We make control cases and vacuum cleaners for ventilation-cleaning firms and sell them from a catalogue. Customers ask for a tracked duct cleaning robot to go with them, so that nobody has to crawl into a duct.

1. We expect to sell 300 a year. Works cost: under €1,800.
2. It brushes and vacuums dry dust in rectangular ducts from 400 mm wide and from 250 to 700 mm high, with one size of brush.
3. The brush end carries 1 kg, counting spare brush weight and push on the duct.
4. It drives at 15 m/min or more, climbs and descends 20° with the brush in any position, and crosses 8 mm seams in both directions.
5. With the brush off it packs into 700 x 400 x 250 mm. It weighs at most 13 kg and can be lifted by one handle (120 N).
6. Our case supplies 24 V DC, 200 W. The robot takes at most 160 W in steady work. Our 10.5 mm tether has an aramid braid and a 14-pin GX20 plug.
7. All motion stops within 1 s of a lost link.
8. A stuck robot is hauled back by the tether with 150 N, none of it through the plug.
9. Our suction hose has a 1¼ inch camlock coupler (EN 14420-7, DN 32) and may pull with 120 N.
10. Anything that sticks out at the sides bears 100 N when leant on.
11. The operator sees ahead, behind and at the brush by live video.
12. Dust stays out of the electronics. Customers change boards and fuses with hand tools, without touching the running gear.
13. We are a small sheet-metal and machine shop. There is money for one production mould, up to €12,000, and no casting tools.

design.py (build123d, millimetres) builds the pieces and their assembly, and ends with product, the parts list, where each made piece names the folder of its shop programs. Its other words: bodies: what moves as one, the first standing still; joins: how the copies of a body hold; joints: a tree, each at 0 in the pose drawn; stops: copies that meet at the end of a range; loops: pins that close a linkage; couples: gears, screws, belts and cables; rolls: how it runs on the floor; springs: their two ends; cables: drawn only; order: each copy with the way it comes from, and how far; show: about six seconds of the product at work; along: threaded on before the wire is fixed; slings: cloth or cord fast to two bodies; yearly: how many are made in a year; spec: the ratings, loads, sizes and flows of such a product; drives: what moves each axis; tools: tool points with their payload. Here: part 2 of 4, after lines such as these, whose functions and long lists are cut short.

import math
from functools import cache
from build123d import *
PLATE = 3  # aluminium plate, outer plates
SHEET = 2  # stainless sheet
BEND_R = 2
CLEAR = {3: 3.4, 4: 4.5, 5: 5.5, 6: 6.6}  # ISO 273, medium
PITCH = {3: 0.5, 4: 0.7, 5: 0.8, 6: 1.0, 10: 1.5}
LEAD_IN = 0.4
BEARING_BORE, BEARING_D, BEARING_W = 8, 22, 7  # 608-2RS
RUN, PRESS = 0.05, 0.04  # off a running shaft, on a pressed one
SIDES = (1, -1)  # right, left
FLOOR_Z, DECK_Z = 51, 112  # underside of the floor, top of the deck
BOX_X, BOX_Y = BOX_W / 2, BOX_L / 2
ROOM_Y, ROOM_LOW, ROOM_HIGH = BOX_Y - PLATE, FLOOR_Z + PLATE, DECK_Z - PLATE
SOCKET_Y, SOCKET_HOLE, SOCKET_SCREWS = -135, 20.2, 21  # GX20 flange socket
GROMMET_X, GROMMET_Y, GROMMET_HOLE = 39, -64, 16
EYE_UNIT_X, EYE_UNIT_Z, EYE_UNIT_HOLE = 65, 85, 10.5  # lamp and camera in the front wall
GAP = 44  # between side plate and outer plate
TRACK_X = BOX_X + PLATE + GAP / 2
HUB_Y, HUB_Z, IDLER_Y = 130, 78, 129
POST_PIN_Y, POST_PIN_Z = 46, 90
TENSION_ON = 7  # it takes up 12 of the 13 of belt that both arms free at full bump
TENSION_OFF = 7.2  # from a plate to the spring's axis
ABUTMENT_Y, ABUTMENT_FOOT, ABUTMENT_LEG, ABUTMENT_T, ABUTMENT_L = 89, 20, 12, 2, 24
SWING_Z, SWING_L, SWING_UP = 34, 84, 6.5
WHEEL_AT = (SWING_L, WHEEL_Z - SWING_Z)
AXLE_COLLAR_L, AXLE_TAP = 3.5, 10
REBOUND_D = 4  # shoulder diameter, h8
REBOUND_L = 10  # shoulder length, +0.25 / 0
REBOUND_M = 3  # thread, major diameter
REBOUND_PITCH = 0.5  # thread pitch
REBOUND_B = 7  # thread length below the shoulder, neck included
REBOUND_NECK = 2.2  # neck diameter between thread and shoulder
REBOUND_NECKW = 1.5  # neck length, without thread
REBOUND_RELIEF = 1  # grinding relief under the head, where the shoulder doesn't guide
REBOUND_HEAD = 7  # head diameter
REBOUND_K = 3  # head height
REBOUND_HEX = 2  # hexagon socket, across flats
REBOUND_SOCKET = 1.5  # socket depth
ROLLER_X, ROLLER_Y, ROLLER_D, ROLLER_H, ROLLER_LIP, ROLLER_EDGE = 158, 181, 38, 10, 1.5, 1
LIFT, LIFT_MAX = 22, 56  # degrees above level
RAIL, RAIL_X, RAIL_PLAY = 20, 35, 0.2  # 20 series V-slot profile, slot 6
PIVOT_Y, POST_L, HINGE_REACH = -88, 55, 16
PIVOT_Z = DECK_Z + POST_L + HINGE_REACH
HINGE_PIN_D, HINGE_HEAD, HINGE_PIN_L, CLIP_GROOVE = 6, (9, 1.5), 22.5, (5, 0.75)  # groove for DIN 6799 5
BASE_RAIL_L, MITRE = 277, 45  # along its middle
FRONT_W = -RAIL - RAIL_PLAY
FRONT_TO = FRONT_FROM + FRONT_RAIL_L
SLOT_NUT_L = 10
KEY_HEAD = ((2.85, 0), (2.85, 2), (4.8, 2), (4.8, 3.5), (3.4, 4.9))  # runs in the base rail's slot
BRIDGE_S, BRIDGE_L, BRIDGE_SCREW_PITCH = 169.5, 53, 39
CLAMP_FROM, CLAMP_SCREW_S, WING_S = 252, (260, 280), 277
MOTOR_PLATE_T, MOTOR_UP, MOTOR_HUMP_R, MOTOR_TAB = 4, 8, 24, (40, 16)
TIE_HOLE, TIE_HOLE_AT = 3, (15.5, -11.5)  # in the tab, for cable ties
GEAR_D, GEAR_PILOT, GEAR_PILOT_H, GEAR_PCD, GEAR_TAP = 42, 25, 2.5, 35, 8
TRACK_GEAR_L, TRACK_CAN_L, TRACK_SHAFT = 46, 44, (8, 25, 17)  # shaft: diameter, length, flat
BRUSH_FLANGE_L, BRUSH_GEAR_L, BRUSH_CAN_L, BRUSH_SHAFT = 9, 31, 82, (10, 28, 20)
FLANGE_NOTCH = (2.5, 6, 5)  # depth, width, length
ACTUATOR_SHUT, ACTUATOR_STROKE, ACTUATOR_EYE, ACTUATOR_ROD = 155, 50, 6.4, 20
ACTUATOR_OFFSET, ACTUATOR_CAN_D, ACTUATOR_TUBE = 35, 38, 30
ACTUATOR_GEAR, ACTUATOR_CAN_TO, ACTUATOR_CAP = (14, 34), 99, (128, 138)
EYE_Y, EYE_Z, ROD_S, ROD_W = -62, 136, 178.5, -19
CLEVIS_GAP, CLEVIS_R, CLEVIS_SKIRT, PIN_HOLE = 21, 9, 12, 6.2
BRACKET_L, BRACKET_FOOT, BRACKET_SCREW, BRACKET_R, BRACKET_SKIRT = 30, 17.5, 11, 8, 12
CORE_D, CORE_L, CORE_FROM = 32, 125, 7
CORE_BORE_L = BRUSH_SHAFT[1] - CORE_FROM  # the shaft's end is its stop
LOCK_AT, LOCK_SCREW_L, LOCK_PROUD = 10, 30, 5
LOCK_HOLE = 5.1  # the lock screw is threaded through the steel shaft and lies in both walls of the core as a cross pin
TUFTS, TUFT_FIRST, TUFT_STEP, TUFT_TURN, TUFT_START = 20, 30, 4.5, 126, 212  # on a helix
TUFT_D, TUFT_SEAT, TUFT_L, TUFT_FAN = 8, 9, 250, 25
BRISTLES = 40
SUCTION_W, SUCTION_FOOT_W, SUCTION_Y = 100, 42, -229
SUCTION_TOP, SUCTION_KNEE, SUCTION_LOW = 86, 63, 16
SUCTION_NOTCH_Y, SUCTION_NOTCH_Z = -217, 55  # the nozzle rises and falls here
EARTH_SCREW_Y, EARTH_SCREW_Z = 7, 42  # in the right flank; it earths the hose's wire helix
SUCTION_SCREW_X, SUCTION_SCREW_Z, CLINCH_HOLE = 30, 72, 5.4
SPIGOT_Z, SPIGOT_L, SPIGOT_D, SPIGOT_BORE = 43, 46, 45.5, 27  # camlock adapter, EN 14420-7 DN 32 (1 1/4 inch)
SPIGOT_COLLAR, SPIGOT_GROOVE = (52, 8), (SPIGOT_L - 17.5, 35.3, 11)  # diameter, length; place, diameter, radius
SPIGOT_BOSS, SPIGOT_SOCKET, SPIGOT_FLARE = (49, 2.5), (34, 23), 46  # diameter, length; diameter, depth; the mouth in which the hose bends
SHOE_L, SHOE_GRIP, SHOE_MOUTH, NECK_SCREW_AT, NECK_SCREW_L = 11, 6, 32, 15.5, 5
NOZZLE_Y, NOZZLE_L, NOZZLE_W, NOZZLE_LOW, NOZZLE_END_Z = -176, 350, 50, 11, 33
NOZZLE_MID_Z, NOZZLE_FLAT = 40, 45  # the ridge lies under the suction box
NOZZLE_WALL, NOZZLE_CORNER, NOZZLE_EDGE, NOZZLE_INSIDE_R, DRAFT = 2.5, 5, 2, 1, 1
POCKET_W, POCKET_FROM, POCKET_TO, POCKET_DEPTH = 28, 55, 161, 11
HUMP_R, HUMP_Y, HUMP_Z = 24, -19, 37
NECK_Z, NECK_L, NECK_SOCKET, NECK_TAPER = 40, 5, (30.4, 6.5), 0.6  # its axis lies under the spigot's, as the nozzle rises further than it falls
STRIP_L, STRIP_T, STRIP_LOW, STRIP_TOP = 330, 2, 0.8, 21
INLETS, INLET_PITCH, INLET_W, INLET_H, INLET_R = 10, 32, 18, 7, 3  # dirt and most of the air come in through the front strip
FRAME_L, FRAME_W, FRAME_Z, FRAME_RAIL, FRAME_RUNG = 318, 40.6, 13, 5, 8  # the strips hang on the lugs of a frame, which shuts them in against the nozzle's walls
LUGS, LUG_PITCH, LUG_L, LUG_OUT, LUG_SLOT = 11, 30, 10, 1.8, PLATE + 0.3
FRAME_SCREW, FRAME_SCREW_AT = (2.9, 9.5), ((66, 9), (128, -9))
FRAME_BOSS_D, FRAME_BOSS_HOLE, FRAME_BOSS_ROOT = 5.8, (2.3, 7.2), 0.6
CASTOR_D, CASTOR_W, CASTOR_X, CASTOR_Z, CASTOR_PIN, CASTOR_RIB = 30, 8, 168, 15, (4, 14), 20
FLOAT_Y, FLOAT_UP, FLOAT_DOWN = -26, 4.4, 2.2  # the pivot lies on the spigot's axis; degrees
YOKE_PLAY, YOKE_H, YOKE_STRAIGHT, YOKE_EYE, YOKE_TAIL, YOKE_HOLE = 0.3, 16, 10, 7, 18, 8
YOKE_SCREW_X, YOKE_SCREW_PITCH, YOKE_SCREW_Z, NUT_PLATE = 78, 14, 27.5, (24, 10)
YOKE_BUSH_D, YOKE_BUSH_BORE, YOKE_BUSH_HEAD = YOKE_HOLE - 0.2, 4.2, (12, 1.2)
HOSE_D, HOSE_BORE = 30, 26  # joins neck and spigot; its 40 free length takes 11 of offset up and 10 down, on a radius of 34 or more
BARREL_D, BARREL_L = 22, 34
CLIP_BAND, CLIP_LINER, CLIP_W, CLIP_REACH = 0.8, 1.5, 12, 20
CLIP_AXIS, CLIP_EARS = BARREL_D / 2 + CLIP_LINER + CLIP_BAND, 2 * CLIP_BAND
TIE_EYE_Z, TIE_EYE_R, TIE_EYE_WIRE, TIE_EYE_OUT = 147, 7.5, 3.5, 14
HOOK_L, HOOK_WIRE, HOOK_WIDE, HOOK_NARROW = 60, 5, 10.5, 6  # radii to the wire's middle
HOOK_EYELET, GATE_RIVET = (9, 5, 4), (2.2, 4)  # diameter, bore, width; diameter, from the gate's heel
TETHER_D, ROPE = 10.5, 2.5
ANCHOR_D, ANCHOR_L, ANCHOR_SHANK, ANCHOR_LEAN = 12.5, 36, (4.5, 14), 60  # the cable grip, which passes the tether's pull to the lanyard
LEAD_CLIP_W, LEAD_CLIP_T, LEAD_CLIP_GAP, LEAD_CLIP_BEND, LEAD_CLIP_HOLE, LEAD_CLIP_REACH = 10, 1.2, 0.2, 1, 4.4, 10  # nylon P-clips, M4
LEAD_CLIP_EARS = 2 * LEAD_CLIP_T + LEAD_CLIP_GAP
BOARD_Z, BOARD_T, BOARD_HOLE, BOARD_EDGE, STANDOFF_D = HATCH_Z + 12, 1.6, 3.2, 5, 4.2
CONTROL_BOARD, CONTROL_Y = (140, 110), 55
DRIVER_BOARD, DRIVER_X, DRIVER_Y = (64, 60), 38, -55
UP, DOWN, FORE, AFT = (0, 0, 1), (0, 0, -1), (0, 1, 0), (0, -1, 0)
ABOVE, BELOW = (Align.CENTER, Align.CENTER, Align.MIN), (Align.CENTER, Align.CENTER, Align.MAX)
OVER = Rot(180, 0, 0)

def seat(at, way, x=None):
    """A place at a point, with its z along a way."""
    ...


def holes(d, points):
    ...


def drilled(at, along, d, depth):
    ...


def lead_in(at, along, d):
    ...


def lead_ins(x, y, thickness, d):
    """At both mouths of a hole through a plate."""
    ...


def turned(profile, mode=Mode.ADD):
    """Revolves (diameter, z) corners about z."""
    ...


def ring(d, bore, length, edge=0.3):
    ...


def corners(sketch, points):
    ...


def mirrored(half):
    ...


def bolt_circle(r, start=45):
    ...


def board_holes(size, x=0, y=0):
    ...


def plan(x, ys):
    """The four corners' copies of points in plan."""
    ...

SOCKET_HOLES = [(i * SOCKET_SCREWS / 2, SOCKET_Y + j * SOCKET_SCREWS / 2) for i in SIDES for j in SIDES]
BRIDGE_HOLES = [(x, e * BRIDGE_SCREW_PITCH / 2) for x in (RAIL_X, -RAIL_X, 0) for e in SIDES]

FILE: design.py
@cache
def make_bridge():
    with BuildPart() as bridge:
        with BuildSketch():
            RectangleRounded(2 * RAIL_X + RAIL, BRIDGE_L, 1.5)
            holes(CLEAR[5], BRIDGE_HOLES)
        extrude(amount=PLATE)
    return bridge.part


@cache
def make_clamp_plate():
    """x along the arm from its pivot, y square to it; the nose follows the base rail's mitre."""
    nose = HINGE_REACH + BASE_RAIL_L
    with BuildPart() as plate:
        with BuildSketch() as outline:
            Polygon((CLAMP_FROM, FRONT_W - RAIL / 2), (nose + RAIL / 2, FRONT_W - RAIL / 2), (nose + RAIL / 2, -RAIL / 2), (nose - RAIL / 2, RAIL / 2), (CLAMP_FROM, RAIL / 2), align=None)
            fillet(outline.vertices(), 1.5)
            holes(CLEAR[5], [(s, 0) for s in CLAMP_SCREW_S])
            holes(CLEAR[4], [(WING_S, FRONT_W)])
        extrude(amount=PLATE)
    return plate.part


@cache
def make_rail_key():
    """End plate of a front rail; its head runs in the base rail's lower slot."""
    face = RAIL / 2 + RAIL_PLAY
    with BuildPart() as key:
        with BuildSketch():
            Polygon(*mirrored([(RAIL / 2, -RAIL / 2), (RAIL / 2, RAIL / 2), (KEY_HEAD[0][0], RAIL / 2), *[(u, face + d) for u, d in KEY_HEAD[1:]]]), align=None)
            holes(CLEAR[5], [(0, 0)])
        extrude(amount=PLATE)
    return key.part


@cache
def make_motor_plate():
    shoulder = math.sqrt(MOTOR_HUMP_R ** 2 - (RAIL / 2 - MOTOR_UP) ** 2)
    with BuildPart() as plate:
        with BuildSketch() as outline:
            with Locations((0, MOTOR_UP)):
                Circle(MOTOR_HUMP_R)
            with Locations((0, RAIL / 2)):
                Rectangle(4 * MOTOR_HUMP_R, 2 * MOTOR_HUMP_R, align=(Align.CENTER, Align.MAX), mode=Mode.SUBTRACT)
            Rectangle(2 * RAIL_X + RAIL, RAIL)
            Rectangle(*MOTOR_TAB, align=(Align.CENTER, Align.MAX))
            fillet(corners(outline, mirrored([(shoulder, RAIL / 2)])), 6)
            holes(GEAR_PILOT, [(0, MOTOR_UP)])
            holes(CLEAR[4], [(x, y + MOTOR_UP) for x, y in bolt_circle(GEAR_PCD / 2)])
            holes(CLEAR[5], [(s * RAIL_X, 0) for s in SIDES])
            holes(TIE_HOLE, mirrored([TIE_HOLE_AT]))
        extrude(amount=MOTOR_PLATE_T)
        lead_ins(0, MOTOR_UP, MOTOR_PLATE_T, GEAR_PILOT)
    return plate.part


def bent_strip(outside, thickness=SHEET, radius=BEND_R):
    """Section of a strip of sheet: the outside of its bends passes through these corners, anticlockwise."""
    with BuildSketch() as section:
        with BuildLine():
            FilletPolyline(*outside, radius=radius + thickness)
            offset(amount=thickness, side=Side.LEFT)
        make_face()
    return section.sketch


BRACKET_H = EYE_Z - DECK_Z


@cache
def bracket_cheek():
    with BuildSketch() as cheek:
        with Locations((0, BRACKET_H)):
            Circle(BRACKET_R)
        Polygon(*mirrored([(BRACKET_L / 2, 0), (BRACKET_L / 2, BRACKET_SKIRT), (BRACKET_R, BRACKET_H)]), align=None)
        holes(PIN_HOLE, [(0, BRACKET_H)])
    return cheek.sketch


@cache
def make_actuator_bracket():
    with BuildPart() as bracket:
        extrude(Plane.XZ * bent_strip([(0, BRACKET_H + BRACKET_R), (0, 0), (BRACKET_FOOT, 0)]), amount=BRACKET_L / 2, both=True)
        extrude(Plane.YZ * bracket_cheek(), amount=BRACKET_FOOT, both=True, mode=Mode.INTERSECT)
        drilled((BRACKET_SCREW, 0, 0), UP, CLEAR[4], SHEET)
    return bracket.part


CLEVIS_PIN = (ROD_S - BRIDGE_S, RAIL / 2 - ROD_W)  # ahead of the bridge's middle, below its underside


@cache
def clevis_cheek():
    y, drop = CLEVIS_PIN
    with BuildSketch() as cheek:
        Rectangle(BRIDGE_L, CLEVIS_SKIRT, align=(Align.CENTER, Align.MIN))
        with Locations((y, 0)):
            Rectangle(2 * CLEVIS_R, drop, align=(Align.CENTER, Align.MIN))
        fillet(corners(cheek, [(y + e * CLEVIS_R, CLEVIS_SKIRT) for e in SIDES]), 3)
        with Locations(CLEVIS_PIN):
            Circle(CLEVIS_R)
        holes(PIN_HOLE, [CLEVIS_PIN])
    return cheek.sketch


@cache
def make_rod_clevis():
    """Drawn with its back on z = 0; it hangs under the bridge."""
    half, high = CLEVIS_GAP / 2 + SHEET, CLEVIS_PIN[1] + CLEVIS_R
    with BuildPart() as clevis:
        extrude(Plane.XZ * bent_strip([(-half, high), (-half, 0), (half, 0), (half, high)]), amount=BRIDGE_L / 2, both=True)
        extrude(Plane.YZ * clevis_cheek(), amount=2 * half, both=True, mode=Mode.INTERSECT)
        for e in SIDES:
            drilled((0, e * BRIDGE_SCREW_PITCH / 2, 0), UP, CLEAR[5], SHEET)
    return clevis.part


# ================================================================ Brush
TUFT_HOLES = [(Rot(0, 0, TUFT_START + k * TUFT_TURN) * seat((CORE_D / 2, 0, TUFT_FIRST + k * TUFT_STEP), (1, 0, 0), UP)) for k in range(TUFTS)]
CORE_BORE, LOCK_DEPTH = BRUSH_SHAFT[0] + 0.1, LOCK_SCREW_L - LOCK_PROUD


@cache
def make_brush_core():
    with BuildPart() as core:
        turned(ring(CORE_D, 0, CORE_L, 1))
        drilled((0, 0, 0), UP, CORE_BORE, CORE_BORE_L)
        lead_in((0, 0, 0), UP, CORE_BORE)
        drilled((CORE_D / 2, 0, LOCK_AT), (-1, 0, 0), LOCK_HOLE, LOCK_DEPTH)
        with Locations(*TUFT_HOLES):
            Cylinder(TUFT_D / 2, TUFT_SEAT, align=BELOW, mode=Mode.SUBTRACT)
    return core.part


def tuft_line(length, bend, steps=40):
    """Plane across a tuft that leaves along z and sags toward x, most at its root."""
    slope = lambda t: math.radians(bend) * (1 - (1 - t) ** 2.5)
    slopes = [slope((k + 0.5) * length / steps / TUFT_L) for k in range(steps)]
    a = slope(length / TUFT_L)
    return Plane((length / steps * sum(map(math.sin, slopes)), 0, length / steps * sum(map(math.cos, slopes))), (math.cos(a), 0, -math.sin(a)), (math.sin(a), 0, math.cos(a)))


def bristle(k, bend):
    out, turn, length = math.sqrt((k + 0.5) / BRISTLES), math.radians(137.5 * k), TUFT_L * (1 - 0.16 * (k * 0.414 % 1))
    sections = []
    for t in (0, 0.25, 0.5, 0.75, 1):
        across, spread = tuft_line(t * length, bend), out * (TUFT_D / 2 - 0.55) + TUFT_FAN * out ** 1.6 * t ** 1.15
        size = 0.35 + (0.9 - 0.5 * out) * math.sin(0.9 * math.pi * t)
        sections.append(Wire.make_polygon([across.from_local_coords((spread * math.cos(turn) + size * math.cos(turn + c), spread * math.sin(turn) + size * math.sin(turn + c), 0)) for c in (0, math.tau / 3, -math.tau / 3)]))
    return Solid.make_loft(sections)


@cache
def make_bristle_tuft(bend):
    with BuildPart() as tuft:
        Cylinder(TUFT_D / 2, TUFT_SEAT, align=BELOW)
        add([bristle(k, bend) for k in range(BRISTLES)])
    return tuft.part


# ================================================================ Suction
SUCTION_OUTLINE = [(-SUCTION_W / 2, SUCTION_TOP - SHEET), (-SUCTION_W / 2, SUCTION_KNEE), (-SUCTION_FOOT_W / 2, SUCTION_LOW), (SUCTION_FOOT_W / 2, SUCTION_LOW), (SUCTION_W / 2, SUCTION_KNEE), (SUCTION_W / 2, SUCTION_TOP - SHEET)]
SUCTION_DEPTH = -BOX_Y - SUCTION_Y
SPIGOT_HOLE = SPIGOT_BOSS[0] + 0.3


@cache
def hood_face():
    with BuildSketch() as face:
        Polygon((-SUCTION_W / 2, SUCTION_TOP), *SUCTION_OUTLINE[1:-1], (SUCTION_W / 2, SUCTION_TOP), align=None)
        fillet(corners(face, SUCTION_OUTLINE[1:-1]), BEND_R + SHEET)
    return face.sketch


@cache
def make_box_hood():
    """Rear face, top and mounting flange of the suction box; y = 0 is its rear face."""
    with BuildPart() as hood:
        extrude(Plane.YZ * bent_strip([(SUCTION_DEPTH, SUCTION_KNEE + 1), (SUCTION_DEPTH, SUCTION_TOP), (0, SUCTION_TOP), (0, SUCTION_LOW)]), amount=SUCTION_W / 2, both=True)
        extrude(Plane.XZ * hood_face(), amount=2 * SUCTION_DEPTH, both=True, mode=Mode.INTERSECT)
        drilled((0, 0, SPIGOT_Z), FORE, SPIGOT_HOLE, SHEET)
        for s in SIDES:
            drilled((s * SUCTION_SCREW_X, SUCTION_DEPTH, SUCTION_SCREW_Z), AFT, CLINCH_HOLE, SHEET)
    return hood.part


TROUGH_SLOPE = math.atan2(SUCTION_KNEE - SUCTION_LOW, (SUCTION_W - SUCTION_FOOT_W) / 2)


def trough_flank(z):
    """A plane on the outside of the right flank at height z: x up the slope, z outward."""
    return Plane((SUCTION_FOOT_W / 2 + (z - SUCTION_LOW) / math.tan(TROUGH_SLOPE), 0, z), (math.cos(TROUGH_SLOPE), 0, math.sin(TROUGH_SLOPE)), (math.sin(TROUGH_SLOPE), 0, -math.cos(TROUGH_SLOPE)))


EARTH_HOLE = Pos(0, EARTH_SCREW_Y, 0) * trough_flank(EARTH_SCREW_Z).location


@cache
def make_box_trough():
    """Sides and tapered underside of the suction box, welded into the hood."""
    notch, flank = SUCTION_NOTCH_Y - SUCTION_Y, trough_flank(SUCTION_NOTCH_Z)
    inward = flank.origin - flank.z_dir * (SHEET + 1)
    outward = flank.origin + flank.z_dir
    with BuildPart() as trough:
        extrude(Plane.XZ.offset(-SHEET) * bent_strip(SUCTION_OUTLINE), amount=SUCTION_DEPTH - 2 * SHEET, dir=FORE)
        chamfer([e for e in trough.edges().group_by(Axis.Z)[-1] if abs(e.length - SHEET) < 0.01], BEND_R)  # clear of the hood's bends
        with BuildSketch(Plane.XZ.offset(-notch)):
            Polygon(*mirrored([(outward.X, 0), (outward.X, outward.Z), (inward.X, inward.Z)]), align=None)
        extrude(amount=-SUCTION_DEPTH, mode=Mode.SUBTRACT)
        with Locations(EARTH_HOLE):
            Cylinder(CLEAR[3] / 2, SHEET, align=BELOW, mode=Mode.SUBTRACT)
    return trough.part


SHOE_FROM = SPIGOT_SOCKET[1] - SHOE_L
SPIGOT = [(SPIGOT_BOSS[0] - 0.6, -SPIGOT_BOSS[1]), (SPIGOT_BOSS[0], 0.3 - SPIGOT_BOSS[1]), (SPIGOT_BOSS[0], 0), (SPIGOT_COLLAR[0], 0), (SPIGOT_COLLAR[0], SPIGOT_COLLAR[1] - 1), (SPIGOT_COLLAR[0] - 2, SPIGOT_COLLAR[1]),
          (SPIGOT_D, SPIGOT_COLLAR[1]), (SPIGOT_D, SPIGOT_L - 1.5), (SPIGOT_D - 3, SPIGOT_L)]
SPIGOT_INSIDE = [(SPIGOT_BORE + 2, SPIGOT_L), (SPIGOT_BORE, SPIGOT_L - 1), (SPIGOT_BORE, SPIGOT_SOCKET[1]), SPIGOT_SOCKET, (SPIGOT_SOCKET[0], SHOE_FROM), (SPIGOT_FLARE, -SPIGOT_BOSS[1])]


@cache
def make_hose_spigot():
    """Camlock adapter; its socket takes the port shoe, under a set screw that is sunk in its underside."""
    at, d, r = SPIGOT_GROOVE
    with BuildPart() as spigot:
        turned(SPIGOT + SPIGOT_INSIDE)
        with Locations((0, 0, at)):
            Torus(d / 2 + r, r, mode=Mode.SUBTRACT)
        drilled((0, 0, NECK_SCREW_AT), (1, 0, 0), 5, SPIGOT_D / 2)
    return spigot.part


SHOE_D, SHOE_BORE = SPIGOT_SOCKET[0] - RUN, HOSE_D + 0.2
SHOE = [(SHOE_D, 0), (SHOE_D, SHOE_L - LEAD_IN), (SHOE_D - 2 * LEAD_IN, SHOE_L)]
SHOE_INSIDE = [(SHOE_MOUTH, 0), (SHOE_BORE, SHOE_L - SHOE_GRIP), (SHOE_BORE, SHOE_L)]


@cache
def make_port_shoe():  # the cuff on the hose's rear end
    with BuildPart() as shoe:
        turned(SHOE + SHOE_INSIDE[::-1])
    return shoe.part


NECK_D, NECK_END = NECK_SOCKET[0] + 2 * NOZZLE_WALL, -NOZZLE_W / 2 - NECK_L
NECK = seat((0, NECK_END, NECK_Z), FORE)
HOSE_FREE = NOZZLE_Y + NECK_END - (SUCTION_Y - SPIGOT_SOCKET[1] + SHOE_GRIP)


@cache
def make_nozzle_hose():  # from the neck's end along z; cut 5 longer and fitted pushed together, to have length for its bends; without its ribs
    rise = SPIGOT_Z - NECK_Z
    r = (HOSE_FREE ** 2 + rise ** 2) / (4 * rise)
    with BuildPart() as hose:
        with BuildLine(Plane.XZ) as axis:
            Line((0, -NECK_SOCKET[1]), (0, 0))
            RadiusArc((0, 0), (rise / 2, HOSE_FREE / 2), r)
            RadiusArc((rise / 2, HOSE_FREE / 2), (rise, HOSE_FREE), -r)
            Line((rise, HOSE_FREE), (rise, HOSE_FREE + SHOE_GRIP))
        with BuildSketch(Plane.XY.offset(-NECK_SOCKET[1])):
            Circle(HOSE_D / 2)
            holes(HOSE_BORE, [(0, 0)])
        sweep(path=axis.line)
    return hose.part


YOKE_SEAT = Pos(0, NOZZLE_W / 2, NOZZLE_LOW) * Rot(DRAFT, 0, 0) * Pos(0, 0, YOKE_SCREW_Z - NOZZLE_LOW)  # on the nozzle's front wall
YOKE = Pos(0, NOZZLE_Y, 0) * YOKE_SEAT
YOKE_PIVOT = tuple((YOKE.inverse() * Pos(0, FLOAT_Y, SPIGOT_Z)).position)[1:]
YOKE_SCREWS = [s * YOKE_SCREW_X + e * YOKE_SCREW_PITCH / 2 for s in SIDES for e in SIDES]
YOKE_HOLES = [YOKE_SEAT * seat((x, 0, 0), AFT) for x in YOKE_SCREWS]
YOKE_X = BOX_X - YOKE_PLAY
CASTOR_HOLE = CASTOR_PIN[0] + 0.1


def nozzle_plan(inset):
    with BuildPart() as prism:
        with BuildSketch(Plane.XY.offset(NOZZLE_LOW)):
            RectangleRounded(NOZZLE_L - 2 * inset, NOZZLE_W - 2 * inset, NOZZLE_CORNER - inset)
        extrude(amount=HUMP_Z + HUMP_R, taper=DRAFT)
    return prism.part


def nozzle_gable(down):
    """What lies under the nozzle's roof, which falls from the middle to the ends."""
    with BuildPart() as gable:
        with BuildSketch(Plane.XZ):
            Polygon(*mirrored([(NOZZLE_L / 2, 0), (NOZZLE_L / 2, NOZZLE_END_Z - down), (NOZZLE_FLAT, NOZZLE_MID_Z - down)]), align=None)
        extrude(amount=NOZZLE_W, both=True)
    return gable.part


def nozzle_hump(inset):  # the elbow inside the suction box
    r, drafted = HUMP_R - inset, nozzle_plan(inset)
    with BuildPart() as hump:
        with BuildSketch(Plane.XY.offset(HUMP_Z)):
            with BuildLine():
                Polyline((0, HUMP_Y + r), (0, -NOZZLE_W), (r, -NOZZLE_W), (r, HUMP_Y))
                RadiusArc((r, HUMP_Y), (0, HUMP_Y + r), -r)
            make_face()
        revolve(axis=Axis((0, 0, HUMP_Z), FORE), revolution_arc=-180)
        add(drafted, mode=Mode.INTERSECT)
    return hump.part


def nozzle_pockets(grown):
    """The two long pockets in the top, or, grown by the wall, their undersides."""
    floor = nozzle_gable(POCKET_DEPTH + grown)
    with BuildPart() as pockets:
        with BuildSketch(Plane.XY.offset(NOZZLE_MID_Z)):
            with Locations(*[(s * (POCKET_FROM + POCKET_TO) / 2, 0) for s in SIDES]):
                RectangleRounded(POCKET_TO - POCKET_FROM + 2 * grown, POCKET_W + 2 * grown, 1.5 + grown)
        extrude(amount=NOZZLE_LOW - NOZZLE_MID_Z, taper=DRAFT)
        add(floor, mode=Mode.SUBTRACT)
        fillet([e for e in pockets.edges() if e.bounding_box().max.Z < NOZZLE_MID_Z - 1], 1 + grown)
    return pockets.part


def neck_cone(d, way, length):
    """The neck or one of its bores, from the neck's end on."""
    with BuildPart() as cone:
        with Locations(NECK):
            Cone(d / 2, d / 2 + way * length * math.tan(math.radians(NECK_TAPER)), length, align=ABOVE)
    return cone.part


def nozzle_body(inset, edge):
    drafted, gable, hump = nozzle_plan(inset), nozzle_gable(inset), nozzle_hump(inset)
    with BuildPart() as body:
        add(drafted)
        add(gable, mode=Mode.INTERSECT)
        fillet([e for e in body.edges() if e.bounding_box().min.Z > NOZZLE_END_Z - inset - 1 and (abs(e.center().Y) > 1 or abs(e.center().X) > NOZZLE_L / 2 - inset - 2)], edge)
        add(hump)
    return body.part


FRAME_SCREWS, FRAME_TOP = mirrored(FRAME_SCREW_AT), FRAME_Z + PLATE


def boss_roots(part):
    return [e for e in part.edges() if e.bounding_box().min.Z > FRAME_TOP + 1 and any(math.dist(tuple(e @ 0.5)[:2], at) < FRAME_BOSS_D / 2 + 0.5 for at in FRAME_SCREWS)]


def pocket_rims(part):
    return [e for f in part.faces() if f.normal_at().Z > 0.9 for wire in f.inner_wires() for e in wire.edges()]


@cache
def nozzle_outside():
    body, pockets, neck = nozzle_body(0, NOZZLE_EDGE), nozzle_pockets(0), neck_cone(NECK_D, 1, NECK_L + NOZZLE_WALL)
    with BuildPart() as outside:
        add([body, neck])
        rear = max([f for f in outside.faces() if f.normal_at().Y < -0.9], key=lambda f: f.area)
        fillet(rear.inner_wires()[0].edges(), NOZZLE_INSIDE_R)
        add(pockets, mode=Mode.SUBTRACT)
        fillet(pocket_rims(outside), NOZZLE_EDGE)
    return outside.part


@cache
def nozzle_room():  # the suction channel
    body, pockets = nozzle_body(NOZZLE_WALL, NOZZLE_INSIDE_R), nozzle_pockets(NOZZLE_WALL)
    with BuildPart() as room:
        add(body)
        add(pockets, mode=Mode.SUBTRACT)
        fillet(pocket_rims(room), NOZZLE_INSIDE_R)
        with BuildSketch(Plane.XY.offset(NOZZLE_LOW)):  # ribs that carry the wheel pins
            with Locations(*[(s * (POCKET_TO + NOZZLE_WALL / 2), 0) for s in SIDES]):
                Rectangle(NOZZLE_WALL - 0.5, CASTOR_RIB)
        extrude(amount=NOZZLE_END_Z - NOZZLE_LOW, taper=-DRAFT, mode=Mode.SUBTRACT)
        with BuildSketch(Plane.XY.offset(FRAME_TOP)):  # bosses that carry the strip frame
            with Locations(*FRAME_SCREWS):
                Circle(FRAME_BOSS_D / 2)
        extrude(amount=NOZZLE_END_Z - FRAME_TOP, taper=-DRAFT, mode=Mode.SUBTRACT)
        fillet(boss_roots(room), FRAME_BOSS_ROOT)
        with Locations(*[(*at, FRAME_TOP) for at in FRAME_SCREWS]):
            Cylinder(FRAME_BOSS_HOLE[0] / 2, FRAME_BOSS_HOLE[1], align=ABOVE)
    return room.part


@cache
def neck_bore():
    return neck_cone(HOSE_BORE, -1, NECK_L + 2 * NOZZLE_WALL) + neck_cone(NECK_SOCKET[0], -1, NECK_SOCKET[1])


@cache
def make_floor_nozzle():
    outside, room, bore = nozzle_outside(), nozzle_room(), neck_bore()
    with BuildPart() as nozzle:
        add(outside)
        add([room, bore], mode=Mode.SUBTRACT)
        for s in SIDES:
            drilled((s * NOZZLE_L / 2, 0, CASTOR_Z), (-s, 0, 0), CASTOR_HOLE, CASTOR_PIN[1] + 1)
        with Locations(*YOKE_HOLES):
            Cylinder(CLEAR[4] / 2, NOZZLE_WALL + 1, align=ABOVE, mode=Mode.SUBTRACT)
    return nozzle.part


def strip_outline():
    Rectangle(STRIP_L, STRIP_TOP - STRIP_LOW, align=(Align.CENTER, Align.MIN))
    with Locations((0, FRAME_Z + PLATE / 2 - STRIP_LOW)):
        with GridLocations(LUG_PITCH, 0, LUGS, 1):
            SlotCenterToCenter(LUG_L, LUG_SLOT, mode=Mode.SUBTRACT)


@cache
def make_nozzle_strip():
    with BuildPart() as strip:
        with BuildSketch():
            strip_outline()
        extrude(amount=STRIP_T)
    return strip.part


@cache
def make_front_strip():
    with BuildPart() as strip:
        with BuildSketch():
            strip_outline()
            with GridLocations(INLET_PITCH, 0, INLETS, 1):
                RectangleRounded(INLET_W, 2 * INLET_H, INLET_R, mode=Mode.SUBTRACT)
        extrude(amount=STRIP_T)
    return strip.part


@cache
def make_strip_frame():  # a ladder with a rung at each screw
    rungs = sorted([x for x, _ in FRAME_SCREWS] + [s * (FRAME_L - FRAME_RUNG) / 2 for s in SIDES])
    with BuildPart() as frame:
        with BuildSketch():
            RectangleRounded(FRAME_L, FRAME_W, 1.5)
            with GridLocations(LUG_PITCH, 0, LUGS, 1):
                RectangleRounded(LUG_L, FRAME_W + 2 * LUG_OUT, 0.5)
            for a, b in zip(rungs, rungs[1:]):
                with Locations(((a + b) / 2, 0)):
                    RectangleRounded(b - a - FRAME_RUNG, FRAME_W - 2 * FRAME_RAIL, 4, mode=Mode.SUBTRACT)
            holes(CLEAR[3], FRAME_SCREWS)
        extrude(amount=PLATE)
    return frame.part


@cache
def yoke_leg():
    """Seen from the side, from the nozzle's wall; the tail meets the floor plate and ends the droop."""
    (y, z), half = YOKE_PIVOT, YOKE_H / 2
    tip, heel = (y + YOKE_TAIL, z), (y + YOKE_EYE, z - YOKE_EYE)
    with BuildSketch() as leg:
        Polygon((0, -half), (YOKE_STRAIGHT, -half), (y, z - YOKE_EYE), heel, tip, (y + YOKE_TAIL, z + YOKE_EYE), (y - YOKE_EYE, z + YOKE_EYE), (YOKE_STRAIGHT, half), (0, half), align=None)
        fillet(corners(leg, [tip, heel]), 3)
        holes(YOKE_HOLE, [YOKE_PIVOT])
    return leg.sketch


@cache
def make_nozzle_yoke():
    reach = YOKE_PIVOT[0] + YOKE_TAIL
    with BuildPart() as yoke:
        extrude(bent_strip([(-YOKE_X, reach), (-YOKE_X, 0), (YOKE_X, 0), (YOKE_X, reach)], PLATE, PLATE), amount=2 * YOKE_H, both=True)
        extrude(Plane.YZ * yoke_leg(), amount=BOX_X, both=True, mode=Mode.INTERSECT)
        for x in YOKE_SCREWS:
            drilled((x, 0, 0), FORE, CLEAR[4], PLATE)
    return yoke.part


NUT_PLATE_HOLES = [(e * YOKE_SCREW_PITCH / 2, 0) for e in SIDES]


@cache
def make_nut_plate():  # backs the nozzle's wall behind the yoke
    with BuildPart() as plate:
        with BuildSketch():
            RectangleRounded(*NUT_PLATE, 2)
            holes(4, NUT_PLATE_HOLES)
        extrude(amount=PLATE)
    return plate.part


YOKE_BUSH_L = PLATE + 2 * YOKE_PLAY
YOKE_BUSH_TOP = YOKE_BUSH_L + YOKE_BUSH_HEAD[1]
YOKE_BUSH = [(YOKE_BUSH_D - 0.6, 0), (YOKE_BUSH_D, 0.3), (YOKE_BUSH_D, YOKE_BUSH_L), (YOKE_BUSH_HEAD[0], YOKE_BUSH_L), (YOKE_BUSH_HEAD[0], YOKE_BUSH_TOP)]


@cache
def make_yoke_bush():  # with these two out, the nozzle drops off
    with BuildPart() as bush:
        turned([(YOKE_BUSH_BORE, 0), *YOKE_BUSH, (YOKE_BUSH_BORE, YOKE_BUSH_TOP)])
    return bush.part


CASTOR_BORE = CASTOR_PIN[0] + 0.2


@cache
def make_nozzle_wheel():
    with BuildPart() as wheel:
        turned(ring(CASTOR_D, CASTOR_BORE, CASTOR_W, 1))
    return wheel.part


# ================================================================ Boards
def bare_board(size):
    with BuildPart() as board:
        with BuildSketch():
            Rectangle(*size)
            holes(BOARD_HOLE, board_holes(size))
        extrude(amount=BOARD_T)
    return board.part


@cache
def make_control_board():
    return bare_board(CONTROL_BOARD)


@cache
def make_track_driver():
    return bare_board(DRIVER_BOARD)


# ================================================================ Standard parts
BUTTON = {3: (5.7, 1.65, 2), 4: (7.6, 2.2, 2.5), 5: (9.5, 2.75, 3), 6: (10.5, 3.3, 4)}  # ISO 7380: head, height, key
COLLARED = {4: (9.4, 0.8), 5: (11.8, 1), 6: (13.6, 1.2)}  # ISO 7380-2: collar, its height
CAP = {3: (5.5, 3, 2.5), 5: (8.5, 5, 4)}  # ISO 4762
LOCK_NUT = {3: (5.5, 2.4, 4), 4: (7, 3.2, 5), 5: (8, 4.7, 6.2)}  # ISO 10511: flats, hexagon, height


def shank(d, length):
    return [(0, -length), (d - 1.2 * PITCH[d], -length), (d, 0.6 * PITCH[d] - length), (d, 0)]


def hexagon(flats, z, height, mode=Mode.ADD):
    with BuildSketch(Plane.XY.offset(z)) as section:
        RegularPolygon(flats / 2, 6, major_radius=False)
    extrude(section.sketch, amount=height, mode=mode)

@cache
def make_button_screw(d, length):
    head, height, key = BUTTON[d]
    with BuildPart() as screw:
        with BuildSketch(Plane.XZ):
            with BuildLine():
                Polyline((0.62 * key, height), (0, height), *[(u / 2, z) for u, z in shank(d, length)], (head / 2, 0), (head / 2, 0.15 * height))
                RadiusArc((head / 2, 0.15 * height), (0.62 * key, height), -0.55 * head)
            make_face()
        revolve(axis=Axis.Z)
        hexagon(key, height, -0.6 * height, Mode.SUBTRACT)
    return screw.part


@cache
def make_collared_screw(d, length):
    (head, height, key), (collar, rim) = BUTTON[d], COLLARED[d]
    with BuildPart() as screw:
        with BuildSketch(Plane.XZ):
            with BuildLine():
                Polyline((0.62 * key, height), (0, height), *[(u / 2, z) for u, z in shank(d, length)], (collar / 2, 0), (collar / 2, 0.7 * rim), (collar / 2 - 0.3 * rim, rim), (head / 2, rim))
                RadiusArc((head / 2, rim), (0.62 * key, height), -0.55 * head)
            make_face()
        revolve(axis=Axis.Z)
        hexagon(key, height, -0.6 * height, Mode.SUBTRACT)
    return screw.part


@cache
def make_cap_screw(d, length):
    head, height, key = CAP[d]
    with BuildPart() as screw:
        turned([*shank(d, length), (head, 0), (head, 0.9 * height), (0.9 * head, height), (0, height)])
        hexagon(key, height, -0.55 * height, Mode.SUBTRACT)
    return screw.part


def make_rebound_screw():
    down = (Align.CENTER, Align.CENTER, Align.MAX)
    with BuildPart() as screw:
        with Locations((0, 0, REBOUND_L + REBOUND_K)):
            Cylinder(REBOUND_HEAD / 2, REBOUND_K, align=down)
        chamfer(screw.edges().group_by(Axis.Z)[-1], 0.04 * REBOUND_HEAD)
        with BuildSketch(Plane.XY.offset(REBOUND_L + REBOUND_K)):
            RegularPolygon(REBOUND_HEX / 2, 6, major_radius=False)
        extrude(amount=-REBOUND_SOCKET, mode=Mode.SUBTRACT)
        with Locations((0, 0, REBOUND_L)):
            Cylinder(0.47 * REBOUND_D, REBOUND_RELIEF, align=down)
        with Locations((0, 0, REBOUND_L - REBOUND_RELIEF)):
            Cylinder(REBOUND_D / 2, REBOUND_L - REBOUND_RELIEF, align=down)  # the ground shoulder
        chamfer(screw.edges().group_by(Axis.Z)[0], 0.03 * REBOUND_D)
        Cylinder(REBOUND_NECK / 2, REBOUND_NECKW, align=down)
        with Locations((0, 0, -REBOUND_NECKW)):
            Cylinder(REBOUND_M / 2, REBOUND_B - REBOUND_NECKW, align=down)  # the thread, at its major diameter
        chamfer(screw.edges().group_by(Axis.Z)[0], 0.6 * REBOUND_PITCH)
    return screw.part


ACTUATOR_BOLT = dict(d=6, length=CLEVIS_GAP + 2 * SHEET, thread_d=5, thread_l=9.5, head=10, height=4.5, key=3)  # ISO 7379, 6 x 25, M5


@cache
def make_shoulder_screw(d, length, thread_d, thread_l, head, height, key):
    with BuildPart() as screw:
        turned([*[(u, z - length) for u, z in shank(thread_d, thread_l)], (d, -length), (d, 0), (head, 0), (head, 0.9 * height), (0.9 * head, height), (0, height)])
        hexagon(key, height, -0.5 * height, Mode.SUBTRACT)
    return screw.part


@cache
def make_set_screw(d, length):
    with BuildPart() as screw:
        turned([*shank(d, length), (0, 0)])
        hexagon(d / 2, 0, -2.3, Mode.SUBTRACT)
    return screw.part


@cache
def make_wing_screw():  # DIN 316 M4 x 8
    with BuildPart() as screw:
        turned([*shank(4, 8), (8, 0), (7, 4.6), (0, 4.6)])
        for s in SIDES:
            with BuildSketch(Plane.XZ):
                with Locations((s * 6.7, 7.2)):
                    Circle(3.3)
                Polygon(*[(s * x, z) for x, z in ((1.5, 1), (3.5, 1), (9, 4.9), (4.2, 9.3), (1.5, 4.2))][::s], align=None)
            extrude(amount=1, both=True)
    return screw.part


@cache
def make_lock_nut(d):
    flats, body, height = LOCK_NUT[d]
    with BuildPart() as nut:
        hexagon(flats, 0, body)
        turned([(0, body), (0.94 * flats, body), (0.8 * flats, height), (0, height)])
        Cylinder(d / 2, height, align=ABOVE, mode=Mode.SUBTRACT)
    return nut.part


@cache
def make_thin_nut(d, flats, height):  # ISO 4035
    with BuildPart() as nut:
        hexagon(flats, 0, height)
        Cylinder(d / 2, height, align=ABOVE, mode=Mode.SUBTRACT)
    return nut.part


@cache
def make_tapping_screw(d, length):  # pan head, cross recess
    with BuildPart() as screw:
        turned([(0, -length), (0.2 * d, -length), (d, 0.8 * d - length), (d, 0), (5.5, 0), (5.5, 1.4), (3.6, 2.4), (0, 2.4)])
        with Locations((0, 0, 2.4)):
            with PolarLocations(0, 2, angular_range=180):
                Box(3, 0.7, 1.4, align=BELOW, mode=Mode.SUBTRACT)
    return screw.part


@cache
def make_sleeve(d, bore, length):
    """Washers, pins and standoffs."""
    with BuildPart() as sleeve:
        turned([(bore, 0), (d, 0), (d, length), (bore, length)])
    return sleeve.part


@cache
def make_bearing_outer():  # 608-2RS: the outer ring with its seals
    with BuildPart() as outer:
        turned([(13.1, 0.4), (19, 0.4), (19, 0), (BEARING_D - 0.6, 0), (BEARING_D, 0.3), (BEARING_D, BEARING_W - 0.3), (BEARING_D - 0.6, BEARING_W), (19, BEARING_W), (19, BEARING_W - 0.4), (13.1, BEARING_W - 0.4)])
    return outer.part


@cache
def make_bearing_inner():
    with BuildPart() as inner:
        turned([(BEARING_BORE + 0.6, 0), (12.5, 0), (12.5, BEARING_W), (BEARING_BORE + 0.6, BEARING_W), (BEARING_BORE, BEARING_W - 0.3), (BEARING_BORE, 0.3)])
    return inner.part


@cache
def make_clinch_nut():
    with BuildPart() as nut:
        turned([(4, -0.9), (CLINCH_HOLE, -0.9), (CLINCH_HOLE, 0), (7.9, 0), (7.9, 2), (4, 2)])
    return nut.part


@cache
def make_e_clip():  # DIN 6799 5
    with BuildPart() as clip:
        with BuildSketch():
            Circle(5.5)
            holes(CLIP_GROOVE[0], [(0, 0)])
            Rectangle(6, 4.1, align=(Align.MIN, Align.CENTER), mode=Mode.SUBTRACT)
        extrude(amount=0.7)
    return clip.part


SLOT_NUT = [(2.95, -0.8), (2.95, -1.8), (4.8, -1.8), (4.8, -3.6), (3.4, -5)]  # below the rail's face


@cache
def make_slot_nut(d):
    """Sliding nut for the 20 series; the slot runs along x."""
    with BuildPart() as nut:
        with BuildSketch(Plane.YZ):
            Polygon(*mirrored(SLOT_NUT[::-1]), align=None)
        extrude(amount=SLOT_NUT_L / 2, both=True)
        Cylinder(d / 2, RAIL, mode=Mode.SUBTRACT)
    return nut.part


@cache
def make_grommet():
    with BuildPart() as grommet:
        turned([(12, -PLATE - 2), (GROMMET_HOLE, -PLATE - 2), (18, -PLATE - 0.5), (18, -PLATE), (GROMMET_HOLE, -PLATE), (GROMMET_HOLE, 0), (21, 0), (21, 1), (19.5, 2), (12, 2)])
    return grommet.part


# ================================================================ Bought units
def gear_face(length, shaft):
    """Front of a gearbox: the face lies on z = 0, the shaft points to +z."""
    with BuildPart() as face:
        turned([(0, -length), (GEAR_D, -length), (GEAR_D, -0.4), (GEAR_D - 0.8, 0), (GEAR_PILOT, 0), (GEAR_PILOT, GEAR_PILOT_H), (0, GEAR_PILOT_H)])
        for x, y in bolt_circle(GEAR_PCD / 2):
            drilled((x, y, 0), DOWN, 4, GEAR_TAP)
        Cylinder(shaft[0] / 2 + 0.05, 2 * GEAR_TAP, mode=Mode.SUBTRACT)
    return face.part


@cache
def make_gear_shaft(d, length, flat):
    with BuildPart() as shaft:
        turned([(0, -GEAR_TAP), (d, -GEAR_TAP), (d, length - LEAD_IN), (d - 2 * LEAD_IN, length), (0, length)])
        with Locations((d - 1, 0, length)):
            Box(d, d, flat, align=BELOW, mode=Mode.SUBTRACT)
    return shaft.part


@cache
def make_track_gearbox():
    return gear_face(TRACK_GEAR_L, TRACK_SHAFT)


@cache
def make_track_motor():
    end = -TRACK_GEAR_L - TRACK_CAN_L
    with BuildPart() as motor:
        turned([(0, end), (GEAR_D - 2, end), (GEAR_D - 0.4, end + 1), (GEAR_D - 0.4, -TRACK_GEAR_L), (0, -TRACK_GEAR_L)])
        with Locations((GEAR_D / 2 - 1, 0, end + 12)):
            Box(6, 8, 14)  # lead outlet
    return motor.part


@cache
def make_brush_gear_flange():
    face = gear_face(BRUSH_FLANGE_L, BRUSH_SHAFT)
    with BuildPart() as flange:
        add(face)
        with PolarLocations(GEAR_D / 2, 4):
            Box(*FLANGE_NOTCH, align=(Align.MAX, Align.CENTER, Align.MAX), mode=Mode.SUBTRACT)
        with BuildSketch(Plane.XY.offset(GEAR_PILOT_H)):  # seal of the output bearing
            Circle(GEAR_PILOT / 2 - 2)
            holes(BRUSH_SHAFT[0] + 5, [(0, 0)])
        extrude(amount=-0.5, mode=Mode.SUBTRACT)
    return flange.part


CROSS_THREAD = [(s * BRUSH_SHAFT[0] / 2 - (s > 0), 0, CORE_FROM + LOCK_AT) for s in SIDES]  # from the flat


@cache
def make_brush_shaft():
    plain = make_gear_shaft(*BRUSH_SHAFT)
    with BuildPart() as shaft:
        add(plain)
        drilled(CROSS_THREAD[0], (-1, 0, 0), 5, BRUSH_SHAFT[0])
        drilled((0, 0, BRUSH_SHAFT[1]), DOWN, 3, 2)  # centre hole
    return shaft.part


@cache
def make_brush_gearbox():
    with BuildPart() as box:
        with Locations((0, 0, -BRUSH_FLANGE_L)):
            Cylinder(GEAR_D / 2, BRUSH_GEAR_L - BRUSH_FLANGE_L, align=BELOW)
    return box.part


@cache
def make_brush_motor():
    front, end, d = -BRUSH_GEAR_L, -BRUSH_GEAR_L - BRUSH_CAN_L, GEAR_D
    with BuildPart() as motor:
        turned([(0, end - 1.5), (8, end - 1.5), (8, end), (d - 1.2, end), (d, end + 0.6), (d, end + 5), (d - 0.8, end + 5.4), (d, end + 5.8), (d, front - 7.4), (d - 0.8, front - 7), (d, front - 6.6), (d, front), (0, front)])
        for x, y in bolt_circle(16):
            drilled((x, y, end), UP, 3, 1)
    return motor.part


@cache
def make_actuator_housing():
    """The rear pin lies along y at the origin, the rod points to +z, the motor lies at -x."""
    low, high = ACTUATOR_GEAR
    with BuildPart() as housing:
        with BuildSketch(Plane.XY.offset(low)):
            with Locations((-ACTUATOR_OFFSET / 2, 0)):
                SlotCenterToCenter(ACTUATOR_OFFSET, ACTUATOR_CAN_D + 2)
        extrude(amount=high - low)
        fillet(housing.edges().group_by(Axis.Z)[0], 2)
        with BuildSketch(Plane.XY.offset(high - 7)):
            with Locations((-ACTUATOR_OFFSET / 2, 0)):
                SlotCenterToCenter(ACTUATOR_OFFSET, ACTUATOR_CAN_D + 4)
                SlotCenterToCenter(ACTUATOR_OFFSET, ACTUATOR_CAN_D + 0.8, mode=Mode.SUBTRACT)
        extrude(amount=0.8, mode=Mode.SUBTRACT)  # joint of the gear case
        with BuildSketch(Plane.XZ):
            Circle(ACTUATOR_ROD / 2)
            Rectangle(ACTUATOR_ROD, low, align=(Align.CENTER, Align.MIN))
            holes(ACTUATOR_EYE, [(0, 0)])
        extrude(amount=ACTUATOR_ROD / 2, both=True)
        with BuildSketch(Plane.XY.offset(high)):
            RectangleRounded(ACTUATOR_TUBE, ACTUATOR_TUBE, 9)
        extrude(amount=ACTUATOR_CAP[0] - high)
        drilled((0, 0, high - 8), UP, ACTUATOR_ROD + 0.2, ACTUATOR_CAP[0])
        drilled((-ACTUATOR_OFFSET - 15, 0, low), UP, 7.5, 4)  # screw of the gear case
        with Locations((-ACTUATOR_OFFSET - 15, 0, low + 4)):
            Cylinder(2.7, 2.5, align=BELOW)
    return housing.part


@cache
def make_actuator_cap():
    with BuildPart() as cap:
        with BuildSketch(Plane.XY.offset(ACTUATOR_CAP[0])):
            RectangleRounded(ACTUATOR_TUBE + 1, ACTUATOR_TUBE + 1, 10)
            holes(ACTUATOR_ROD + 0.1, [(0, 0)])
        extrude(amount=ACTUATOR_CAP[1] - ACTUATOR_CAP[0])
        fillet(cap.faces().sort_by(Axis.Z)[-1].outer_wire().edges(), 3)
        with Locations(*[seat((0, s * ACTUATOR_TUBE / 2, ACTUATOR_CAP[0] + 3.5), (0, s, 0)) for s in SIDES]):  # its two screws
            Cylinder(1.5, 3, align=ABOVE)
            with Locations((0, 0, 2)):
                Cylinder(3, 1.8, align=ABOVE)
    return cap.part


LEAD_OUTLET = seat((-ACTUATOR_OFFSET - 16, 12, 20), (-17, 11, -19))


@cache
def make_actuator_gland():
    """The collar in which the lead leaves the gear case."""
    housing = make_actuator_housing()
    with BuildPart() as gland:
        with Locations(LEAD_OUTLET):
            Cylinder(5.2, 14)
            Cylinder(3.75, 14, mode=Mode.SUBTRACT)
        add(housing, mode=Mode.SUBTRACT)
    return gland.part


@cache
def make_actuator_motor():
    low, top, d = ACTUATOR_GEAR[1], ACTUATOR_CAN_TO, ACTUATOR_CAN_D
    with BuildPart() as motor:
        turned([(0, low), (d - 1, low), (d, low + 1), (d, top - 5), (d - 0.8, top - 4.6), (d, top - 4.2), (d, top - 1.5), (d - 3, top), (17, top), (16, top + 3), (0, top + 3)])
    return motor.part


@cache
def make_actuator_rod():
    with BuildPart() as rod:
        turned([(0, ACTUATOR_GEAR[1] - 7), (ACTUATOR_ROD, ACTUATOR_GEAR[1] - 7), (ACTUATOR_ROD, ACTUATOR_SHUT + 7), (ACTUATOR_ROD - 4, ACTUATOR_SHUT + 9), (0, ACTUATOR_SHUT + 9)])
        drilled((0, -ACTUATOR_ROD / 2, ACTUATOR_SHUT), FORE, ACTUATOR_EYE, ACTUATOR_ROD)
    return rod.part


SOCKET_FLANGE, SOCKET_NOSE, SOCKET_BACK, PLUG_TOP = 2.5, 13, 11, 48  # from the deck's underside


@cache
def make_tether_socket():
    with BuildPart() as socket:
        with BuildSketch():
            RectangleRounded(SOCKET_SCREWS + 7, SOCKET_SCREWS + 7, 3)
            holes(3.2, [(x, y - SOCKET_Y) for x, y in SOCKET_HOLES])
        extrude(amount=-SOCKET_FLANGE)
        turned([(0, -SOCKET_BACK), (18, -SOCKET_BACK), (18, 0), (20, 0), (20, SOCKET_NOSE), (17, SOCKET_NOSE), (17, 2), (0, 2)])
    return socket.part


@cache
def make_tether_plug():
    with BuildPart() as plug:
        turned([(0, 2), (16.7, 2), (16.7, SOCKET_NOSE), (20, SOCKET_NOSE), (20, 5.5), (24, 5.5), (25, 6), (25, 15.5), (24, 16), (21.5, 16), (21.5, 21), (18, 39), (18, 45), (16, PLUG_TOP), (11, PLUG_TOP), (11, 20), (0, 20)])
        with BuildSketch(Plane.XY.offset(7.5)):  # knurl of the coupling ring
            with PolarLocations(12.5, 48):
                Rectangle(0.6, 0.6, rotation=45)
        extrude(amount=7, mode=Mode.SUBTRACT)
        with Locations(*[(s * 9.5, 0, 42.5) for s in SIDES]):
            Box(5, 5, 5)  # ears of the cable clamp
        with Locations(*[seat((s * 9.8, -2.5, 42.5), AFT) for s in SIDES], seat((9.5, 0, 27), (1, 0, 0))):
            Cylinder(1.8, 1.6, align=ABOVE)
    return plug.part


def barrel_face(d, top):
    return [(d - 1, top), (d - 3, top), (d - 3, top - 1.5), (0, top - 1.5)]


@cache
def make_barrel():
    """Case of a camera or lamp that sits in a P-clip; it looks along +z."""
    back, top = -BARREL_L / 2, BARREL_L / 2
    with BuildPart() as barrel:
        turned([(0, back - 3), (7, back - 3), (8, back), (BARREL_D - 4, back), (BARREL_D, back + 3), (BARREL_D, top - 8), (BARREL_D + 2, top - 7), (BARREL_D + 2, top - 1), *barrel_face(BARREL_D + 1, top)])
    return barrel.part


EYE_UNIT_D, EYE_UNIT_H, EYE_UNIT_STEM = 20, 10, 14


@cache
def make_eye_unit():
    """Case of a panel camera or lamp, with an M10 stem."""
    with BuildPart() as case:
        turned([(0, -EYE_UNIT_STEM), (10, -EYE_UNIT_STEM), (10, 0), (EYE_UNIT_D, 0), (EYE_UNIT_D, EYE_UNIT_H - 1), *barrel_face(EYE_UNIT_D, EYE_UNIT_H)])
    return case.part


LEDS, LED_D, LENS_D = 12, 2.6, 7


@cache
def make_led_ring():
    with BuildPart() as lights:
        turned([(LENS_D, 0), (BARREL_D - 2, 0), (BARREL_D - 2, 0.6), (LENS_D, 0.6)])
        with PolarLocations((BARREL_D - 2 + LENS_D) / 4, LEDS):
            Cylinder(LED_D / 2, 1.4, align=ABOVE)
    return lights.part


@cache
def make_lens(d):
    with BuildPart() as lens:
        with BuildSketch(Plane.XZ):
            with BuildLine():
                Polyline((0, 2), (0, 0), (d / 2, 0), (d / 2, 1))
                RadiusArc((d / 2, 1), (0, 2), -(d * d / 8 + 0.5))
            make_face()
        revolve(axis=Axis.Z)
    return lens.part


@cache
def make_clip_band():
    """P-clip: its ears lie on z = 0 with the screw at +x; the loop runs round y."""
    with BuildPart() as band:
        with BuildSketch(Plane.XZ):
            with Locations((0, CLIP_AXIS)):
                Circle(CLIP_AXIS)
            Rectangle(CLIP_REACH, CLIP_EARS, align=Align.MIN)
            holes(2 * (CLIP_AXIS - CLIP_BAND), [(0, CLIP_AXIS)])
        extrude(amount=CLIP_W / 2, both=True)
        with Locations((CLIP_REACH, 0, 0)):
            Cylinder(CLIP_W / 2, CLIP_EARS, align=ABOVE)
            Cylinder(2.65, CLIP_EARS, align=ABOVE, mode=Mode.SUBTRACT)
    return band.part


@cache
def make_clip_liner():
    inner, band, lip, wide = BARREL_D, 2 * (CLIP_AXIS - CLIP_BAND), 2 * CLIP_AXIS, CLIP_W / 2
    half = [(inner, wide + 1.2), (lip + 1.4, wide + 1.2), (lip + 1.4, wide - 2.5), (lip, wide - 2.5), (lip, wide), (band, wide)]
    with BuildPart() as liner:
        turned([*half, *[(d, -z) for d, z in half[::-1]]])
        with Locations((0, -CLIP_AXIS + CLIP_EARS, 0)):  # open where the ears leave
            Box(2 * CLIP_REACH, 4, 3 * wide, align=(Align.CENTER, Align.MAX, Align.CENTER), mode=Mode.SUBTRACT)
    return liner.part


@cache
def make_lead_clip(d):
    """Nylon P-clip: its lower ear lies on z = 0 with the screw at +x; the lead runs along y."""
    half, end = LEAD_CLIP_T / 2, LEAD_CLIP_REACH + LEAD_CLIP_W / 2
    r, bend, upper = d / 2 + half, LEAD_CLIP_BEND + half, LEAD_CLIP_EARS - half
    fall = math.asin((r + half - upper - bend) / (r + bend))
    knee = (r + bend) * math.cos(fall)
    with BuildPart() as clip:
        with BuildLine(Plane.XZ) as path:
            Line((end, half), (0, half))
            CenterArc((0, r + half), r, -90, -270 - math.degrees(fall))
            CenterArc((knee, upper + bend), bend, 180 - math.degrees(fall), 90 + math.degrees(fall))
            Line((knee, upper), (end, upper))
        with BuildSketch(Plane((end, 0, half), FORE, (-1, 0, 0))):
            Rectangle(LEAD_CLIP_W, LEAD_CLIP_T)
        sweep(path=path.line)
        drilled((LEAD_CLIP_REACH, 0, 0), UP, LEAD_CLIP_HOLE, LEAD_CLIP_EARS)
        fillet(clip.edges().filter_by(Axis.Z).group_by(Axis.X)[-1], 0.4 * LEAD_CLIP_W)
    return clip.part


@cache
def make_tie_eye():
    with BuildPart() as eye:
        turned([*shank(5, 5), (12, 0), (12, 2.5), (7, 6), (0, 6)])
        with Locations(seat((0, 0, TIE_EYE_OUT), FORE)):
            Torus(TIE_EYE_R, TIE_EYE_WIRE / 2)
    return eye.part


HOOK_SPAN = HOOK_L - HOOK_WIRE - HOOK_WIDE - HOOK_NARROW
HOOK_TAPER = math.asin((HOOK_WIDE - HOOK_NARROW) / HOOK_SPAN)
HOOK_SIDE = [Vector(x + r * math.sin(HOOK_TAPER), r * math.cos(HOOK_TAPER)) for x, r in ((0, HOOK_WIDE), (HOOK_SPAN, HOOK_NARROW))]
GATE = [HOOK_SIDE[0] + (HOOK_SIDE[1] - HOOK_SIDE[0]) * t for t in (0.2, 0.84)]


@cache
def make_snap_hook():
    """DIN 5299 C: the wide end lies round the origin, the narrow end toward +x."""
    (wide, narrow), other = HOOK_SIDE, lambda p: (p.X, -p.Y)
    with BuildPart() as hook:
        with BuildLine() as wire:
            Line(GATE[1], narrow)
            ThreePointArc(narrow, (HOOK_SPAN + HOOK_NARROW, 0), other(narrow))
            Line(other(narrow), other(wide))
            ThreePointArc(other(wide), (-HOOK_WIDE, 0), wide)
            Line(wide, GATE[0])
        with BuildSketch(Plane(GATE[1], z_dir=narrow - wide)):
            Circle(HOOK_WIRE / 2 - 0.2)
        sweep(path=wire.line)
        with BuildSketch():
            with Locations((HOOK_SPAN, 0)):
                Circle(HOOK_EYELET[0] / 2)
                Circle(HOOK_EYELET[1] / 2, mode=Mode.SUBTRACT)
        extrude(amount=HOOK_EYELET[2] / 2, both=True)
    return hook.part


@cache
def make_hook_gate():
    with BuildPart() as gate:
        with Locations(seat(GATE[0], GATE[1] - GATE[0])):
            Cylinder(HOOK_WIRE / 2 + 0.2, (GATE[1] - GATE[0]).length, align=ABOVE)
        with Locations(GATE[1] + (GATE[0] - GATE[1]).normalized() * GATE_RIVET[1]):
            Cylinder(GATE_RIVET[0] / 2, HOOK_WIRE + 1.4)
    return gate.part


FERRULE_L = 14


@cache
def make_ferrule():
    with BuildPart() as ferrule:
        with BuildSketch():
            SlotOverall(11, 7)
            SlotOverall(5.4, 2.7, mode=Mode.SUBTRACT)
        extrude(amount=FERRULE_L / 2, both=True)
    return ferrule.part


ANCHOR_NECK = Pos(ANCHOR_D / 2, 0, ANCHOR_SHANK[0]) * Rot(0, 180 - ANCHOR_LEAN, 0)


@cache
def make_cable_grip():
    """A sleeve along z, swaged on the tether's aramid braid over an inner ring that spares the cores; the lanyard is swaged into its shank."""
    with BuildPart() as grip:
        turned([(0, 0), (ANCHOR_D, 0), (ANCHOR_D, ANCHOR_L - 10), (TETHER_D + 0.6, ANCHOR_L), (0, ANCHOR_L)])
        with Locations(ANCHOR_NECK * Pos(0, 0, -ANCHOR_SHANK[0])):
            Cylinder(ANCHOR_SHANK[0] / 2, sum(ANCHOR_SHANK), align=ABOVE)
        with Locations(ANCHOR_NECK * Pos(0, 0, ANCHOR_SHANK[0])):
            Cylinder(ROPE / 2, ANCHOR_SHANK[1], align=ABOVE, mode=Mode.SUBTRACT)
        drilled((0, 0, 0), UP, TETHER_D, ANCHOR_L)
    return grip.part


# ================================================================ Where each copy stands
def on_side(x, y, z, way):
    """On a face that looks across the robot; its own x points forward."""
    return seat((x, y, z), (way, 0, 0), FORE)


def side_plates(inner):
    return [on_side(inner, 0, 0, 1), on_side(-inner - PLATE, 0, 0, 1)]


def point(place, x=0, y=0, z=0):
    return [round(v, 3) for v in (place * Pos(x, y, z)).position]


def way(place, local=UP):
    return [round(v, 5) for v in (place * Pos(*local)).position - place.position]


def rod_pin(lift):
    return (Pos(0, PIVOT_Y, PIVOT_Z) * Rot(lift, 0, 0) * Pos(0, ROD_S, ROD_W)).position


def rod_out(lift):
    return (rod_pin(lift) - Vector(0, EYE_Y, EYE_Z)).length - ACTUATOR_SHUT


ARM = Pos(0, PIVOT_Y, PIVOT_Z) * Rot(LIFT, 0, 0)
ALONG, SQUARE = way(ARM, FORE), way(ARM)
ROD_WAY = (rod_pin(LIFT) - Vector(0, EYE_Y, EYE_Z)).normalized()
ACTUATOR = seat((0, EYE_Y, EYE_Z), ROD_WAY, (0, ROD_WAY.Z, -ROD_WAY.Y))
BRUSH_MOTOR = ARM * seat((0, FRONT_TO, FRONT_W + MOTOR_UP), FORE, UP)
BRUSH = BRUSH_MOTOR * Pos(0, 0, CORE_FROM)
SPROCKETS = [on_side(s * TRACK_X, -HUB_Y, HUB_Z, s) for s in SIDES]
IDLERS = [on_side(s * TRACK_X, IDLER_Y, HUB_Z, s) for s in SIDES]
TRACK_MOTORS = [on_side(s * BOX_X, -HUB_Y, HUB_Z, s) for s in SIDES]
SWINGS = [seat((s * TRACK_X, 0, SWING_Z), (e, 0, 0), (0, e, 0)) for s in SIDES for e in SIDES]  # right front, right rear, left front, left rear
WHEELS = [at * Pos(*WHEEL_AT) for at in SWINGS]
STRUTS = [at * seat((POST_PIN_Y, 0, 0), FORE, (1, 0, 0)) for at in SWINGS]
ROLLERS = [Pos(x, y, DECK_Z + PLATE + AXLE_COLLAR_L) for x, y in plan(ROLLER_X, [ROLLER_Y])]  # underside of the bearing
TENSIONERS = [at * turn * Pos(0, 0, GAP / 2 + PLATE) for at in IDLERS for turn in (Pos(), OVER)]  # outer, inner: on the plate's face
JACK_NUTS = [at * seat((ABUTMENT_Y - ABUTMENT_T - TENSION_ON - IDLER_Y, 0, TENSION_OFF), (-1, 0, 0), FORE) for at in TENSIONERS[::2]]  # under the bolts' heads; they end the idlers' travel
SPIGOT_AT = seat((0, SUCTION_Y, SPIGOT_Z), AFT, DOWN)
EARTH_SCREW = Pos(0, SUCTION_Y, 0) * EARTH_HOLE
STRIPS = [seat((0, NOZZLE_Y + s * (NOZZLE_W / 2 - NOZZLE_WALL), NOZZLE_LOW), (0, -s, 0), (s, 0, 0)) * Rot(DRAFT, 0, 0) * Pos(0, STRIP_LOW - NOZZLE_LOW, 0) for s in SIDES]  # front, rear
YOKE_PIVOTS = [on_side(s * BOX_X, FLOAT_Y, SPIGOT_Z, -s) for s in SIDES]
SOCKET = Pos(0, SOCKET_Y, ROOM_HIGH)
EYE_UNITS = [seat((s * EYE_UNIT_X, BOX_Y, EYE_UNIT_Z), FORE) for s in SIDES]  # lamp, camera
BRIDGE_NUTS = [ARM * seat((x, BRIDGE_S + s, RAIL / 2), UP, FORE) for x, s in BRIDGE_HOLES[:4]]
CLAMP_NUTS = [ARM * on_side(s * (RAIL_X + RAIL / 2), at, 0, s) for s in SIDES for at in CLAMP_SCREW_S]
WING_NUTS = [ARM * on_side(s * (RAIL_X + RAIL / 2), WING_S, FRONT_W, s) for s in SIDES]
